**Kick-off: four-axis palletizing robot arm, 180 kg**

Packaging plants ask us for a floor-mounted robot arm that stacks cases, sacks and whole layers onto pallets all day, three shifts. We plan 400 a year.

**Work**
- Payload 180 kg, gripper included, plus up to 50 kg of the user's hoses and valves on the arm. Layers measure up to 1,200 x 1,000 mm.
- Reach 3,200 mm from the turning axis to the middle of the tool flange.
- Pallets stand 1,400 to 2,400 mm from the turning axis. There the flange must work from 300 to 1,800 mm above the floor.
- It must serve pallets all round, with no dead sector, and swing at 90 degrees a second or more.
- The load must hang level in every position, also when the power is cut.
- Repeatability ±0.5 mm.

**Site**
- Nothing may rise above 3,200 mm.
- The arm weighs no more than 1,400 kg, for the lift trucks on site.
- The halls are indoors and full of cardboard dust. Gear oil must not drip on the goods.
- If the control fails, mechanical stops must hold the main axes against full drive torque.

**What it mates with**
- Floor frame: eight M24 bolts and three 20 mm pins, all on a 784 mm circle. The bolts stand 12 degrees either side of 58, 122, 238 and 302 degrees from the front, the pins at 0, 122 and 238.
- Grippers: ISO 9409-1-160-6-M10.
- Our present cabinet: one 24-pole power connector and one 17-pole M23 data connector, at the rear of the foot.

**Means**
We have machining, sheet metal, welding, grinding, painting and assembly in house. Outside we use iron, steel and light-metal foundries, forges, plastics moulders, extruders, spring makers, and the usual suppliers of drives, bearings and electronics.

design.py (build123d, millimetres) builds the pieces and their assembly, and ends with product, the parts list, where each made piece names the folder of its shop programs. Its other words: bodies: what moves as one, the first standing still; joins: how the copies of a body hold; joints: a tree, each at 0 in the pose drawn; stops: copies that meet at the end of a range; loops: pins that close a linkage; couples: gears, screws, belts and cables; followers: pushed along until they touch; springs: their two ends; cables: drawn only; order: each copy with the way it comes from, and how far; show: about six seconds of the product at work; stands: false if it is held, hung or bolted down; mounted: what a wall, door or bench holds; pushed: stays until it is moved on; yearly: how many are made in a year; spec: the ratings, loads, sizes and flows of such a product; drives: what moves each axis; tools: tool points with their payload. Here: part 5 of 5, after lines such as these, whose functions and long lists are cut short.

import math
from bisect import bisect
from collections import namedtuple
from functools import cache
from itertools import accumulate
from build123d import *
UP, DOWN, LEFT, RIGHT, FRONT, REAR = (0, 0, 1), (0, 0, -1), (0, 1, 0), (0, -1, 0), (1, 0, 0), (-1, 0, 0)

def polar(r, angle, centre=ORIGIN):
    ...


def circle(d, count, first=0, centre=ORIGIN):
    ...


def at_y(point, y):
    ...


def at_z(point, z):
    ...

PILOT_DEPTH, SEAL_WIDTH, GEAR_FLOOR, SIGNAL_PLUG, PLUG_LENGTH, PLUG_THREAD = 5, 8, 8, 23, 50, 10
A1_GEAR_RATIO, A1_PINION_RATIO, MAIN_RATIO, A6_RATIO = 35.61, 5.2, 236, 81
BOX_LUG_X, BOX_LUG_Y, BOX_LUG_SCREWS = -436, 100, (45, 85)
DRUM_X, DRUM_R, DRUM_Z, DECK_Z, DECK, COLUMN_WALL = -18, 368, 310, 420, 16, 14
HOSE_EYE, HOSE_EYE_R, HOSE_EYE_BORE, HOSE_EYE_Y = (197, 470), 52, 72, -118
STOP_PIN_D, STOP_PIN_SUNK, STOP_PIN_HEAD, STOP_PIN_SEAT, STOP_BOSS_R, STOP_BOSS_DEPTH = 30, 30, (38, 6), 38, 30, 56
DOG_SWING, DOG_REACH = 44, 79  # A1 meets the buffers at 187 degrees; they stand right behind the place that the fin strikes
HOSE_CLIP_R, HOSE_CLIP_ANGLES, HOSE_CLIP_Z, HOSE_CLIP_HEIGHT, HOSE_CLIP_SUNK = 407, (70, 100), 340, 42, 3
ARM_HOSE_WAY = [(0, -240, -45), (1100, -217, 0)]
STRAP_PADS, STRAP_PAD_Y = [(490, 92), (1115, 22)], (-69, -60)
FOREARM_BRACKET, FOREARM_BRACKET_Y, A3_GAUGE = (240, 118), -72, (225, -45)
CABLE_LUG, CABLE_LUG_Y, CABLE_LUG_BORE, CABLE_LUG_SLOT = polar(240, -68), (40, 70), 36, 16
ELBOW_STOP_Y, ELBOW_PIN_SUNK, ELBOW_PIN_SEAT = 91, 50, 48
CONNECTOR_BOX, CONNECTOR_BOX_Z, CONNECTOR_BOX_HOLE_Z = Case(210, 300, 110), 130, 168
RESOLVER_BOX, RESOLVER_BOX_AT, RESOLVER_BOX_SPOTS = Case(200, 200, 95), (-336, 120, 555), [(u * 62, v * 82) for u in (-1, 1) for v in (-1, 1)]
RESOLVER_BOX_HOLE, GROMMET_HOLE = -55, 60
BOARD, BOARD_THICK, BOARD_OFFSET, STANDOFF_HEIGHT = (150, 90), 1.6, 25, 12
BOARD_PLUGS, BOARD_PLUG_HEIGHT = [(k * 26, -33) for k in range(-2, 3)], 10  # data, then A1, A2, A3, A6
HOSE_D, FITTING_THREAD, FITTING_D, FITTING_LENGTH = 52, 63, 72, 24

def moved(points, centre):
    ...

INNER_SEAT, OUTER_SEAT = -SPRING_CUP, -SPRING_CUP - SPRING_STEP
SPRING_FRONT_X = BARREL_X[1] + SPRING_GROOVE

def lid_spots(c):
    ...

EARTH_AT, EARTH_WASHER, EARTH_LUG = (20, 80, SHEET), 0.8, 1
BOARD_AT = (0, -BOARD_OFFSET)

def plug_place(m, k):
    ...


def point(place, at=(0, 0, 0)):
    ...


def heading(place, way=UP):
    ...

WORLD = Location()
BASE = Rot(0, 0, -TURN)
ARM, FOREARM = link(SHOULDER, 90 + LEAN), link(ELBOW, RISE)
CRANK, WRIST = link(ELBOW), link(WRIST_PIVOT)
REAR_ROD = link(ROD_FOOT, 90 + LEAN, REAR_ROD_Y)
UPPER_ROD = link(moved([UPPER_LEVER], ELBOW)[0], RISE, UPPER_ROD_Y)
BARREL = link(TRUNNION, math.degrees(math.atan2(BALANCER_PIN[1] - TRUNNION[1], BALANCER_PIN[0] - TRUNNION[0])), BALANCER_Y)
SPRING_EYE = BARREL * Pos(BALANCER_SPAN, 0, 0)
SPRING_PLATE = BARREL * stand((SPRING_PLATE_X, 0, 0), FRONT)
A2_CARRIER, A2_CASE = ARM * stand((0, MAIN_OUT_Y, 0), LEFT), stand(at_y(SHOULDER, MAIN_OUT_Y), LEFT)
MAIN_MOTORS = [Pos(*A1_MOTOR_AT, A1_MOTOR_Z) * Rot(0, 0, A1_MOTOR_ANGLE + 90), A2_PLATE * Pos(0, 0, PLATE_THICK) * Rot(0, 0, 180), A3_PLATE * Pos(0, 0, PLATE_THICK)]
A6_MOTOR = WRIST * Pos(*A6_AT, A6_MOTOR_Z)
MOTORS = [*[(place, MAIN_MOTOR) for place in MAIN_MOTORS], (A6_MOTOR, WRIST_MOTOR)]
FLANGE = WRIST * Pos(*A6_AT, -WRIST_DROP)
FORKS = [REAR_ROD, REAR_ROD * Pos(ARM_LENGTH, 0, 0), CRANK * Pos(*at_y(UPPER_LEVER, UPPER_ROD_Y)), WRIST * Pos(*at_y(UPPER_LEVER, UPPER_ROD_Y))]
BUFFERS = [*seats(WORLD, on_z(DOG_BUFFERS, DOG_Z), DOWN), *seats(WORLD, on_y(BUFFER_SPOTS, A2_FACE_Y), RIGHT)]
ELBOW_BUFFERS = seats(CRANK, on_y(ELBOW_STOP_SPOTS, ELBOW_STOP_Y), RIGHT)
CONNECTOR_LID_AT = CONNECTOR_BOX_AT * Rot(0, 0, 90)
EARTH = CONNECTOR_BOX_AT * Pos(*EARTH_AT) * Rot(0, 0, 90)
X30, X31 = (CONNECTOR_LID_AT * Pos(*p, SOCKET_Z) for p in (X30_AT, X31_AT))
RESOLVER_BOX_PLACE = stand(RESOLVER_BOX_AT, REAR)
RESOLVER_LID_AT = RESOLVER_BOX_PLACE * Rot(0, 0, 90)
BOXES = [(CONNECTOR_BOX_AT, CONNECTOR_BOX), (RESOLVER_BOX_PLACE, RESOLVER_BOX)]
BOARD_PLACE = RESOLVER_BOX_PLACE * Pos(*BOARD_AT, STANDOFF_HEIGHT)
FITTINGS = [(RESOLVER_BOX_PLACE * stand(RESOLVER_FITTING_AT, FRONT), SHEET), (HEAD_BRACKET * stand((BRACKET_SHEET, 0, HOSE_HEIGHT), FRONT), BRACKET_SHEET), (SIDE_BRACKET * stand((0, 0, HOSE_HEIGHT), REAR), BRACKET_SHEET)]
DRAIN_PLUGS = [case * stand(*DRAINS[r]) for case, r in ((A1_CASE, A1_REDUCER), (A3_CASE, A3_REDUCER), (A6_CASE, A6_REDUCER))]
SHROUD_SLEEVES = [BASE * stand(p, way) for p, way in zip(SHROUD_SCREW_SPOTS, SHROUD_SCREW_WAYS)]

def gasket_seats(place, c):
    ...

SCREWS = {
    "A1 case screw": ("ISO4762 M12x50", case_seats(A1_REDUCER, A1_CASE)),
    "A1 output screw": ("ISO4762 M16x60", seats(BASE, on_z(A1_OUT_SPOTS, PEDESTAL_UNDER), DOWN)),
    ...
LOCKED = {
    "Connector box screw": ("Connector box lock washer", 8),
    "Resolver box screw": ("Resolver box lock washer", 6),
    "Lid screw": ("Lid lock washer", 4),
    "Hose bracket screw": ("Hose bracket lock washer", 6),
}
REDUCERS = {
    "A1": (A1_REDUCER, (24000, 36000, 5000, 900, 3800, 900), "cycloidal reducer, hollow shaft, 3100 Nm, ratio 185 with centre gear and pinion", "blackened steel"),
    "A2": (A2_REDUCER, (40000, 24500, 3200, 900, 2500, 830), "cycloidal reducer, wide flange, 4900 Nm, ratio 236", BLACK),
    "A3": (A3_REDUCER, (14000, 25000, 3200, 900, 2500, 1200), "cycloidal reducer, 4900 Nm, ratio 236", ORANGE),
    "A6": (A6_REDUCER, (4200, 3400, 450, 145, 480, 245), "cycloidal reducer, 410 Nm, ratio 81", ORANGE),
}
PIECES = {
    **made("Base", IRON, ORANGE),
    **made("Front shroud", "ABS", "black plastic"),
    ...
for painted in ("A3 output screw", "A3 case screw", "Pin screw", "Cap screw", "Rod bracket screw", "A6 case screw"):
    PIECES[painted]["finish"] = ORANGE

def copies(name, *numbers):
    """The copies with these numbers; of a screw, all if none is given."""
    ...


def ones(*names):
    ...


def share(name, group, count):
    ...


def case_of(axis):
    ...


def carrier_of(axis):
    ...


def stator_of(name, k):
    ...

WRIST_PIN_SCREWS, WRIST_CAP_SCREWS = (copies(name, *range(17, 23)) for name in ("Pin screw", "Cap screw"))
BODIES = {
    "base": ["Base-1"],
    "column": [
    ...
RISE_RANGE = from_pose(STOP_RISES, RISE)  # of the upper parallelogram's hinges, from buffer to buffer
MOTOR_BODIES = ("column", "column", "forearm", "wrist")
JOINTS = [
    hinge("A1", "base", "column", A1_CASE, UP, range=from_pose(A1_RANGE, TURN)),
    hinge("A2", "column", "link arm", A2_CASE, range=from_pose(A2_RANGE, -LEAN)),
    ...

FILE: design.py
def geared(follows, drive, ratio, first, second):
    return {"follows": follows, "drive": drive, "ratio": ratio, "between": ones(first, second), "unit": True}


# ---------------------------------------------------------------- cables
def on(body_name, place, *points):
    return [(body_name, Vector(point(place, p))) for p in points]


def lay(corners, radius):
    """Stations (body, point, direction) along straight runs with round corners."""
    ways = [(b - a).normalized() for (_, a), (_, b) in zip(corners, corners[1:])]
    runs = [(b - a).length for (_, a), (_, b) in zip(corners, corners[1:])]
    wanted = [0, *(radius * math.tan(math.radians(u.get_angle(v)) / 2) for u, v in zip(ways, ways[1:])), 0]
    room = [1, *(min(1, run / (a + b + 0.001)) for run, a, b in zip(runs, wanted, wanted[1:])), 1]
    stations = [(*corners[0], ways[0])]
    for k, (name, corner) in enumerate(corners[1:-1], 1):
        back = wanted[k] * min(room[k], room[k + 1])
        stations += [(name, corner - ways[k - 1] * back, ways[k - 1]), (name, corner + ways[k] * back, ways[k])]
    stations.append((*corners[-1], ways[-1]))
    return [s for s, after in zip(stations, [*stations[1:], None]) if not after or (after[1] - s[1]).length > 3]


def beside(stations, offset):
    """A lead that keeps its place in a bundle; the offset is given at the first station."""
    offset, out = Vector(offset), []
    for name, at, way in stations:
        if out and way.cross(out[-1][2]).length > 0.001:
            offset = offset.rotate(Axis((0, 0, 0), out[-1][2].cross(way)), out[-1][2].get_angle(way))
        out.append((name, at + offset, way))
    return out


def spliced(*parts, radius):
    """Runs that are laid (stations) and free corners (body, point), one after the other."""
    stations = []
    for before, part, after in zip([None, *parts], parts, [*parts[1:], None]):
        if len(part[0]) == 3:
            stations += part
            continue
        head = [before[-1][:2], (before[-1][0], before[-1][1] + before[-1][2] * (radius + 4))] if before else []
        tail = [(after[0][0], after[0][1] - after[0][2] * (radius + 4)), after[0][:2]] if after else []
        stations += lay(head + part + tail, radius)[bool(before):-1 if after else None]
    return stations


def cable(d, *parts, finish="black rubber"):
    return {"d": d, "finish": finish, "through": [[name, [round(v, 1) for v in at], [round(v, 4) for v in way]] for name, at, way in spliced(*parts, radius=3.4 * d)]}


def plug_end(body_name, place, m, k):
    seat = place * plug_place(m, k)
    return [(body_name, Vector(point(seat, (0, 0, PLUG_LENGTH))), Vector(heading(seat, DOWN)))]


def start(body_name, place, at, way):
    return [(body_name, Vector(point(place, at)), Vector(heading(place, way)))]


POWER_D, WRIST_POWER_D, DATA_D, RESOLVER_D = 14, 11, 9, 8
TRUNK = lay([*on("base", BASE, (BOX_LUG_X + 5, 0, CONNECTOR_BOX_HOLE_Z), (-325, 0, CONNECTOR_BOX_HOLE_Z), (-270, 0, 50), (0, 0, 50)), *on("column", WORLD, (0, 0, DECK_Z))], 68)
CLIP_Z = HOSE_CLIP_Z + HOSE_CLIP_HEIGHT
FOOT_HOSE = lay(on("column", WORLD, point(FITTINGS[0][0], (0, 0, -13)), (-383, 390, 500), (-175, 384, CLIP_Z), *[at_z(polar(HOSE_CLIP_R / math.cos(math.radians(15)), a), CLIP_Z) for a in (85, 55)], (440, 215, 465), (295, 68, 476)), 160)
ARM_HOSE = lay([
    *on("column", WORLD, at_y(HOSE_EYE, -70), at_y(HOSE_EYE, -240), (415, -240, 590)),
    *on("link arm", ARM, ARM_HOSE_WAY[0], (1030, -217, 0), (1160, -217, 0), (1270, -255, -10)),
    *on("forearm", FOREARM, (85, -255, 112), (160, -124, 118), (FOREARM_BRACKET[0] + 13, -124, 118)),
], 160)
MOTOR_PLUGS = [[plug_end(name, place, m, k) for k in (0, 1)] for name, (place, m) in zip(MOTOR_BODIES, MOTORS)]
IN_TRUNK = [beside(TRUNK, heading(BASE, (0, *spot))) for spot in circle(28, 5, 90)]
IN_FOOT_HOSE = [beside(FOOT_HOSE, (u, 0, v)) for u, v in circle(20, 3)]
IN_ARM_HOSE = [beside(ARM_HOSE, (u, 0, v)) for u, v in circle(24, 4)]
FROM_X30 = [start("base", X30, (0, y, -16), DOWN) for y in (-48, -30, -12, 6, 40)]
FROM_BOARD = [start("column", BOARD_PLACE, at_z(p, BOARD_THICK + BOARD_PLUG_HEIGHT), UP) for p in BOARD_PLUGS]


def backward(stations):
    return [(name, at, -way) for name, at, way in stations[::-1]]


def out_of_box(k):
    x, y = moved(BOARD_PLUGS, BOARD_AT)[k]
    return [FROM_BOARD[k], on("column", RESOLVER_BOX_PLACE, (x, y + 45, 70), (x - 35, 55, 55)), IN_FOOT_HOSE[k - 2]]


def through_grommet(k, u):
    """From the board into the column."""
    return [*FROM_BOARD[k], *start("column", RESOLVER_BOX_PLACE, (u - 20, 0, 78), LEFT), *start("column", RESOLVER_BOX_PLACE, (u, -RESOLVER_BOX_HOLE, 20), DOWN), *start("column", RESOLVER_BOX_PLACE, (u, -RESOLVER_BOX_HOLE, -25), DOWN)]


def round_elbow(shift):
    x, z = CABLE_LUG
    return on("forearm", FOREARM, (350, -105, 50 + shift), (270, -95, -120 + shift), (x + shift, -60, z), (x + shift, 200, z))


def to_wrist(shift):
    under_straps = [(x + k * 30, y - 6.5, z + shift) for (x, z), y in zip(STRAP_PADS, STRAP_PAD_Y) for k in (-1, 1)]
    return [*on("forearm", FOREARM, *under_straps, (1210, -68, 10 + shift), (1290, -85, -80 + shift)), *on("wrist", WRIST, (70, -135 + shift, -75), (160, -125, shift), (150, -30 + shift, 10), (190, 2 * shift, 150), (300, 3 * shift, 165))]


# Supply, from the cabinet, which is left out: four servo amplifiers on a 600 V link, 64 A peak for A1 to A3 and 16 A for A6; 24 V 6 A for the brakes;
# 24 V 0.2 A for the resolver board, which has a 0.5 A fuse. The cabinet's two-channel stop circuit opens the drive contactors and lets the brakes close.
# Motors A1, A2, A3: 4 x 4 mm2 and a brake pair each, from the power socket to the power plugs. Motor A6: 4 x 1.5 mm2 and a brake pair.
# Resolvers and winding thermistors: four screened leads from plugs J2 to J5 of the board; each resolver has its own amplifier (7 V rms, 10 kHz) and tracking converter.
# Board: 24 V and RS-422 from the data socket to J1; its own regulators give 5 V 0.25 A and 15 V 0.2 A. Earth: a wire from the power socket to its own screw, and a core to each motor.
CABLES = [
    cable(HOSE_D, FOOT_HOSE, finish="black plastic"),
    cable(HOSE_D, ARM_HOSE, finish="black plastic"),
    cable(POWER_D, FROM_X30[0], IN_TRUNK[0], on("column", WORLD, (-130, -15, 490), (-185, 20, 470)), MOTOR_PLUGS[0][0]),
    cable(POWER_D, FROM_X30[1], IN_TRUNK[1], on("column", WORLD, (40, 20, 610), (130, 100, 715)), MOTOR_PLUGS[1][0]),
    cable(POWER_D, FROM_X30[2], IN_TRUNK[2], on("column", WORLD, (60, 10, 545), (205, 70, 490)), IN_ARM_HOSE[0], round_elbow(6), MOTOR_PLUGS[2][0]),
    cable(WRIST_POWER_D, FROM_X30[3], IN_TRUNK[3], on("column", WORLD, (55, 5, 520), (185, 45, 490)), IN_ARM_HOSE[1], to_wrist(-5), MOTOR_PLUGS[3][0]),
    cable(DATA_D, start("base", X31, (0, 0, -14), DOWN), IN_TRUNK[4], on("column", WORLD, (-130, -22, 520), (-255, 20, 520)), backward(through_grommet(0, -10))),
    cable(RESOLVER_D, through_grommet(1, 10), on("column", WORLD, (-240, 70, 500)), MOTOR_PLUGS[0][1]),
    cable(RESOLVER_D, *out_of_box(2), on("column", WORLD, (215, 120, 600), (185, 120, 755)), MOTOR_PLUGS[1][1]),
    cable(RESOLVER_D, *out_of_box(3), IN_ARM_HOSE[2], round_elbow(-7), MOTOR_PLUGS[2][1]),
    cable(RESOLVER_D, *out_of_box(4), IN_ARM_HOSE[3], to_wrist(6), MOTOR_PLUGS[3][1]),
    cable(4, FROM_X30[4], start("base", EARTH, (-20, 0, EARTH_WASHER + 2.5), FRONT), finish="#9acd32 plastic"),
]


# ---------------------------------------------------------------- order of assembly
def put(what, way=None, travel=80, **more):
    return {"put": what if isinstance(what, list) else [what], **({"from": list(way), "travel": travel} if way else {}), **more}


def drive_in(name, which=None):
    """Screws that point the same way, each along its own axis."""
    standard, places = SCREWS[name]
    which = which or copies(name)
    return put(which, heading(places[int(which[0].split("-")[-1]) - 1]), int(standard.split("x")[-1]) + 15)


def drive_locked(name, which=None):
    """First the lock washers, then their screws."""
    step = drive_in(name, which)
    return [{**step, "put": [copy.replace(name, LOCKED[name][0]) for copy in step["put"]]}, step]


def group(name, *steps):
    return {"group": name, "steps": list(steps)}


def bearing(name, k):
    return [f"{name} inner-{k}", f"{name} outer-{k}"]


def reducer(axis):
    return case_of(axis) + carrier_of(axis)


def motor_steps(axis, name, k, place, seal, screws_, plugs):
    way = heading(place)
    return [
        put(seal, way, 20),
        group(f"{axis} motor", put([*stator_of(name, k), f"{name} rotor-{k}"]), put(f"{axis} input gear-1", heading(place, DOWN), 90), put(f"Draw screw-{list(REDUCERS).index(axis) + 1}", heading(place, DOWN), 90)),
        put(f"@{axis} motor", way, 150),
        screws_,
        put(plugs, way, 15) if axis == "A6" else put(plugs, path=[heading(place, move) for move in [(0, 0, -15), (60, 0, 0), (0, 0, 500)][:3 if axis == "A1" else 1]]),
    ]


def main_motor_steps(k):
    return motor_steps(f"A{k}", "Motor", k, MAIN_MOTORS[k - 1], f"Input seal-{k}", drive_in("Motor screw", share("Motor screw", k, 4)), [f"Power plug-{k}", f"Resolver plug-{k}"])


def bearing_steps(*numbers):
    return [*[put(bearing("Pivot bearing", k), LEFT, 110) for k in numbers], put(f"Circlip-{numbers[0]}", LEFT, 15)]


def pin_steps(k):
    return [put(f"Pivot pin-{k}", LEFT, 130), drive_in("Pin screw", share("Pin screw", k, 4)), put(f"Pivot cap-{k}", RIGHT, 60), drive_in("Cap screw", share("Cap screw", k, 4))]


def fitting_steps(k):
    place = FITTINGS[k - 1][0]
    return [put(f"Conduit fitting-{k}", heading(place), 20), put(f"Conduit locknut-{k}", heading(place, DOWN), 15)]


def buffer_steps(k, pin, sunk):
    place = (BUFFERS + ELBOW_BUFFERS)[k - 1]
    return [group(f"stop {k}", put(pin), put(f"Stop buffer-{k}", heading(place, DOWN), sunk + 60)), put(f"@stop {k}", heading(place), sunk + 10)]


def stop_steps(pair):
    steps = [step for k in (2 * pair - 1, 2 * pair) for step in buffer_steps(k, f"Stop pin-{k}", STOP_PIN_SUNK)]
    return [*steps, drive_in("Stop pin screw", share("Stop pin screw", pair, 2))]


def elbow_stop_steps():
    steps = [step for k in (1, 2) for step in buffer_steps(len(BUFFERS) + k, f"Elbow stop pin-{k}", ELBOW_PIN_SUNK)]
    return [*steps, drive_in("Elbow stop screw")]


def shroud_steps(half, name, way):
    sleeves = [put(copy, heading(place), 15) for copy, place in zip(share("Shroud sleeve", half, 4), SHROUD_SLEEVES[4 * half - 4:])]
    sleeved = f"sleeved {name.lower()}"
    return [group(sleeved, put(f"{name}-1"), *sleeves), put(f"@{sleeved}", heading(BASE, way), 420), *[drive_in("Shroud screw", [copy]) for copy in share("Shroud screw", half, 4)]]


def clinch_steps(box):
    """The nuts come in at the tray's open ends, and are pressed up into its lips."""
    place, c = BOXES[box - 1]
    return [put(nut, path=[heading(place, (0, 0, -10)), heading(place, (0, math.copysign(60, y), 0))]) for nut, (_, y, _) in zip(share("Clinch nut", box, 4), lid_spots(c))]


def gasket_steps(name, place, c):
    return [put(f"{name}-{k}", heading(seat), 20) for k, seat in enumerate(gasket_seats(place, c), 1)]


ALONG_BARREL, BEHIND_BASE = heading(BARREL, FRONT), heading(BASE, REAR)
ORDER = [
    group("foot", put("Base-1"), put("Guard tube-1", UP, 20), put("Diamond pin-4", UP, 20)),
    group(
        "turntable",
        put("Column-1"),
        put("Guard tube seal-1", DOWN, 150),
        put([*reducer("A1"), "A1 centre gear-1"], DOWN, 80),
        drive_in("A1 case screw"),
        put("Trailing stop-1", DOWN, 30),
        put("Shoulder screw-1", DOWN, 50),
        *stop_steps(1),
        put("Drain plug-1", heading(DRAIN_PLUGS[0]), 20),
        put(copies("Hose clip", 1, 2), UP, 20),
        drive_in("Hose clip screw"),
        put("@foot", DOWN, 300),
        drive_in("A1 output screw"),
    ),
    put("@turntable"),
    *shroud_steps(1, "Front shroud", FRONT),
    *shroud_steps(2, "Rear shroud", REAR),
    *main_motor_steps(1),
    put(["Oil plug-1", "Gauge cartridge-1"], UP, 450),
    put(reducer("A2"), RIGHT, 80),
    drive_in("A2 case screw"),
    put(["Gauge cartridge-2", "Hose sleeve-1"], RIGHT, 50),
    *stop_steps(2),

    # The pack is closed in a press, against 14 kN; a distance piece holds the rod out until the link arm is pinned
    group(
        "spring pack",
        put("Spring rod-1"),
        put("Spring plate-1", heading(BARREL, REAR), 60),
        put("Spring nut-1", heading(BARREL, REAR), 60),
        put("Inner spring-1", ALONG_BARREL, 600),
        put("Outer spring-1", ALONG_BARREL, 600),
        group("guide", put("Front cap-1"), put("Rod bush-1", ALONG_BARREL, 60)),
        put("@guide", ALONG_BARREL, 160),
        group("eye", put("Spring eye-1"), *bearing_steps(5)),
        put("@eye", ALONG_BARREL, 40),
    ),
    group(
        "counterbalance",
        put("Barrel-1"),
        put("@spring pack", ALONG_BARREL, 600),
        drive_in("Front cap screw"),
        put("Rear cap-1", heading(BARREL, REAR), 20),
        drive_in("Rear cap screw"),
        put(bearing("Trunnion bearing", 1), LEFT, 30),
        put(bearing("Trunnion bearing", 2), RIGHT, 30),
    ),
    put("@counterbalance", path=[[0, -50, 0], [0, 0, 600]]),
    put("Trunnion bracket-1", RIGHT, 60),
    put(["Dowel-1", "Diamond pin-2"], DOWN, 50),
    drive_in("Trunnion screw"),
    put("Ring bolt-1", UP, 40),
    put("Balancer spacer-1", LEFT, 20),
    group("arm", put("Link arm-1"), put("Diamond pin-5", LEFT, 20), put("Oil plug-4", RIGHT, 20), put("Balancer sleeve-1", LEFT, 100)),
    put("@arm", turn={"at": point(A2_CASE), "axis": list(LEFT), "angle": 45}, path=[[0, -28, 0], [600, 0, 0]]),
    drive_in("A2 output screw"),
    put("Balancer pin-1", RIGHT, 110),
    drive_in("Balancer screw"),
    put("A2 motor plate-1", LEFT, 330),
    drive_in("A2 plate screw"),
    put(copies("Oil plug", 2, 3), LEFT, 20),
    *main_motor_steps(2),
    group("rod foot", put("Rod bracket-1"), *bearing_steps(1)),
    put(["Dowel-2", "Diamond pin-3"], UP, 20),
    put("@rod foot", UP, 40),
    drive_in("Rod bracket screw"),
    group("tie rod", put("Upper rod-1"), put("Rod eye-1", heading(UPPER_ROD, REAR), 70), put("Rod eye-2", heading(UPPER_ROD, FRONT), 70), *bearing_steps(3), *bearing_steps(4)),
    group("crank", put("Bell crank-1"), put(bearing("Crank bearing", 1), RIGHT, 40), put("Crank ring-1", RIGHT, 20), drive_in("Crank ring screw"), *elbow_stop_steps(), *bearing_steps(2), put("@tie rod", heading(UPPER_ROD, FRONT), 150), *pin_steps(3)),
    group(
        "elbow",
        put("Forearm-1"),
        *bearing_steps(6, 7),
        put(copies("Blanking plug", 1, 2), LEFT, 20),
        put("Gauge cartridge-3", RIGHT, 20),
        put(reducer("A3"), RIGHT, 90),
        put("Drain plug-2", heading(DRAIN_PLUGS[1]), 20),
        put("Elbow adapter-1", LEFT, 160),
        drive_in("A3 case screw"),
        put("@crank", LEFT, 60),
        group("sealed plate", put("A3 motor plate-1"), put("A3 plate O-ring-1", RIGHT, 15)),
        put("@sealed plate", LEFT, 120),
        drive_in("A3 plate screw"),
        *main_motor_steps(3),
    ),
    put("@elbow", LEFT, 40),
    drive_in("A3 output screw"),
    put("Rear rod-1", heading(REAR_ROD, (0.5, 0, 0.87)), 200),
    *pin_steps(1),
    *pin_steps(2),
    group(
        "hand",
        put("Wrist housing-1"),
        put("Gauge cartridge-4", DOWN, 20),
        put(reducer("A6"), DOWN, 30),
        drive_in("A6 case screw"),
        put("Drain plug-3", REAR, 20),
        put("Oil plug-5", UP, 240),
        group("pinned flange", put("Tool flange-1"), put("Diamond pin-1", UP, 30)),
        put("@pinned flange", DOWN, 30),
        drive_in("A6 output screw"),
        *motor_steps("A6", "Wrist motor", 1, A6_MOTOR, "Wrist input seal-1", drive_in("Wrist motor screw"), ["Wrist power plug-1", "Resolver plug-4"]),
    ),
    put("@hand", FRONT, 150),
    put("Wrist pin-1", LEFT, 200),
    drive_in("Pin screw", WRIST_PIN_SCREWS),
    put("Wrist cap-1", RIGHT, 90),
    drive_in("Cap screw", WRIST_CAP_SCREWS),
    *pin_steps(4),
    group("head hose end", put("Head hose bracket-1"), *fitting_steps(2)),
    group("forearm hose end", put("Forearm hose bracket-1"), *fitting_steps(3)),
    put("@head hose end", RIGHT, 140),
    put("@forearm hose end", RIGHT, 20),
    *drive_locked("Hose bracket screw"),
    put(copies("Cable strap", 1, 2), RIGHT, 20),
    drive_in("Strap screw"),
    group("resolver tray", put("Resolver box-1"), *clinch_steps(2), put(copies("Standoff", 1, 2, 3, 4), FRONT, 20), put("Grommet-2", REAR, 12), *fitting_steps(1)),
    put("@resolver tray", REAR, 30),
    *drive_locked("Resolver box screw"),
    put("Resolver board-1", REAR, 100),
    drive_in("Board screw"),
    group("resolver cover", put("Resolver lid-1"), *gasket_steps("Resolver gasket", RESOLVER_LID_AT, RESOLVER_BOX)),
    put("@resolver cover", REAR, 110),
    *drive_locked("Lid screw", share("Lid screw", 2, 4)),
    group("connector tray", put("Connector box-1"), *clinch_steps(1), put("Clinch nut-13", heading(BASE, FRONT), 10), put("Grommet-1", BEHIND_BASE, 12), put("Earth lock washer-1", BEHIND_BASE, 120), put("Earth lug-1", BEHIND_BASE, 120), drive_in("Earth screw")),
    put("@connector tray", BEHIND_BASE, 30),
    *drive_locked("Connector box screw"),
    group(
        "socket panel",
        put("Connector lid-1"),
        put(share("Clinch nut", 3, 4), heading(BASE, FRONT), 10),
        *gasket_steps("Connector gasket", CONNECTOR_LID_AT, CONNECTOR_BOX),
        put(["Power socket-1", "Data socket-1"], BEHIND_BASE, 30),
        drive_in("Power socket screw"),
        drive_in("Data socket screw"),
        put(copies("Data socket nut", 1, 2, 3, 4), heading(BASE, FRONT), 20),
    ),
    put("@socket panel", BEHIND_BASE, 130),
    *drive_locked("Lid screw", share("Lid screw", 1, 4)),
]


def servo(axis, name, k, rated, peak, speed):
    return {"joint": axis, "by": [f"{name} stator-{k}", f"{name} rotor-{k}"], "rated": rated, "peak": peak, "speed": speed, "brake": True}


product = {
    "name": "Four-axis palletizing robot, 180 kg",
    "yearly": 400,
    "pieces": PIECES,
    "bodies": BODIES,
    "joins": [
        *[[f"Rod eye-{k}", "Upper rod-1", "glue"] for k in (1, 2)],
        *[[copy, "Column-1", "press"] for copy in copies("Dowel", 1, 2)],
        *[[f"Diamond pin-{k}", seat, "press"] for k, seat in enumerate(ones("Tool flange", "Column", "Column", "Base", "Link arm"), 1)],
        *[[f"Shroud sleeve-{k}", half, "press"] for k, half in enumerate(ones(*["Front shroud"] * 4, *["Rear shroud"] * 4), 1)],
        ["Balancer sleeve-1", "Link arm-1", "press"],
        ["Rod bush-1", "Front cap-1", "press"],
        *[[f"Standoff-{k}", "Resolver box-1", "press"] for k in (1, 2, 3, 4)],
        *[[f"Clinch nut-{k}", sheet, "press"] for k, sheet in enumerate(ones(*["Connector box"] * 4, *["Resolver box"] * 4, *["Connector lid"] * 4, "Connector box"), 1)],
        *[[f"{box} gasket-{k}", f"{box} lid-1", "glue"] for box in ("Connector", "Resolver") for k in (1, 2)],
        *[[f"Input seal-{k}", seat, "press"] for k, seat in enumerate(ones("Column", "A2 motor plate", "A3 motor plate"), 1)],
        ["Wrist input seal-1", "Wrist housing-1", "press"],
        ["Guard tube seal-1", "Column-1", "press"],
        ["Hose sleeve-1", "Column-1", "press"],
        *[[f"Blanking plug-{k}", "Forearm-1", "press"] for k in (1, 2)],
    ],
    "joints": JOINTS,
    "stops": [
        *[{"joint": "trailing stop", "at": k * DOG_SWING, "between": ["Trailing stop-1", f"Stop buffer-{n}"]} for n, k in ((1, -1), (2, 1))],
        *[{"joint": "crank hub", "at": end, "between": ["Forearm-1", f"Stop buffer-{n}"]} for n, end in zip((5, 6), RISE_RANGE)],
    ],
    "loops": [
        {"between": ["bell crank", "rear rod"], "at": point(FORKS[1]), "axis": list(LEFT)},
        {"between": ["wrist", "upper rod"], "at": point(FORKS[3]), "axis": list(LEFT)},
        {"between": ["link arm", "spring rod"], "at": point(SPRING_EYE), "axis": list(LEFT)},
    ],
    "couples": [
        geared("A1 centre gear", "A1", A1_GEAR_RATIO, "A1 centre gear", "A1 crankshaft"),
        geared("A1 rotor", "A1 centre gear", -A1_PINION_RATIO, "A1 input gear", "A1 centre gear"),
        geared("A2 rotor", "A2", MAIN_RATIO, "A2 input gear", "A2 crankshaft"),
        geared("A3 rotor", "A3", -MAIN_RATIO, "A3 input gear", "A3 crankshaft"),
        geared("A6 rotor", "A6", A6_RATIO, "A6 input gear", "A6 crankshaft"),
    ],
    "followers": [{"joint": "trailing stop", "between": ["Trailing stop-1", "Base-1"], "pushed": True}],
    "springs": [{"copy": f"{name}-1", "from": ["spring rod", point(SPRING_PLATE, (0, 0, seat))], "to": ["barrel", point(BARREL, (SPRING_FRONT_X, 0, 0))]} for name, seat in (("Outer spring", OUTER_SEAT), ("Inner spring", INNER_SEAT))],
    # The lesser of the motor's torque through 85% and the reducer's rating. With 180 kg, and 50 kg on the arm, A3 holds up to 3450 N m;
    # A2 would hold 9370, but the counterbalance pulls with 12 to 34 kN and leaves it 4610 at most
    "drives": [
        servo("A1", "Motor", 1, 3100, 7800, 105),
        servo("A2", "Motor", 2, 4800, 12000, 95),
        servo("A3", "Motor", 3, 4800, 12000, 95),
        servo("A6", "Wrist motor", 1, 410, 1030, 300),
    ],
    "tools": [{"on": "Tool flange-1", "at": point(FLANGE), "payload_kg": 180}],
    "cables": CABLES,
    "order": ORDER,
    "show": [
        {"move": {"A2": 50, "A3": 10}, "seconds": 1.2},
        {"move": {"A2": 20, "A3": 0}, "seconds": 0.7},
        {"move": {"A1": -150, "A2": 20, "A3": 0, "A6": 150}, "seconds": 1.6},
        {"move": {"A2": 68, "A3": -25, "A6": 270}, "seconds": 1.1},
        {"move": {"A2": 20, "A3": 0}, "seconds": 0.8},
        {"move": {"A1": 0, "A2": 0, "A3": 0, "A6": 0}, "seconds": 1.6},
    ],
    "spec": {"grams": 1235000},
    "stands": False,
    "mounted": ["Base-1"],
}
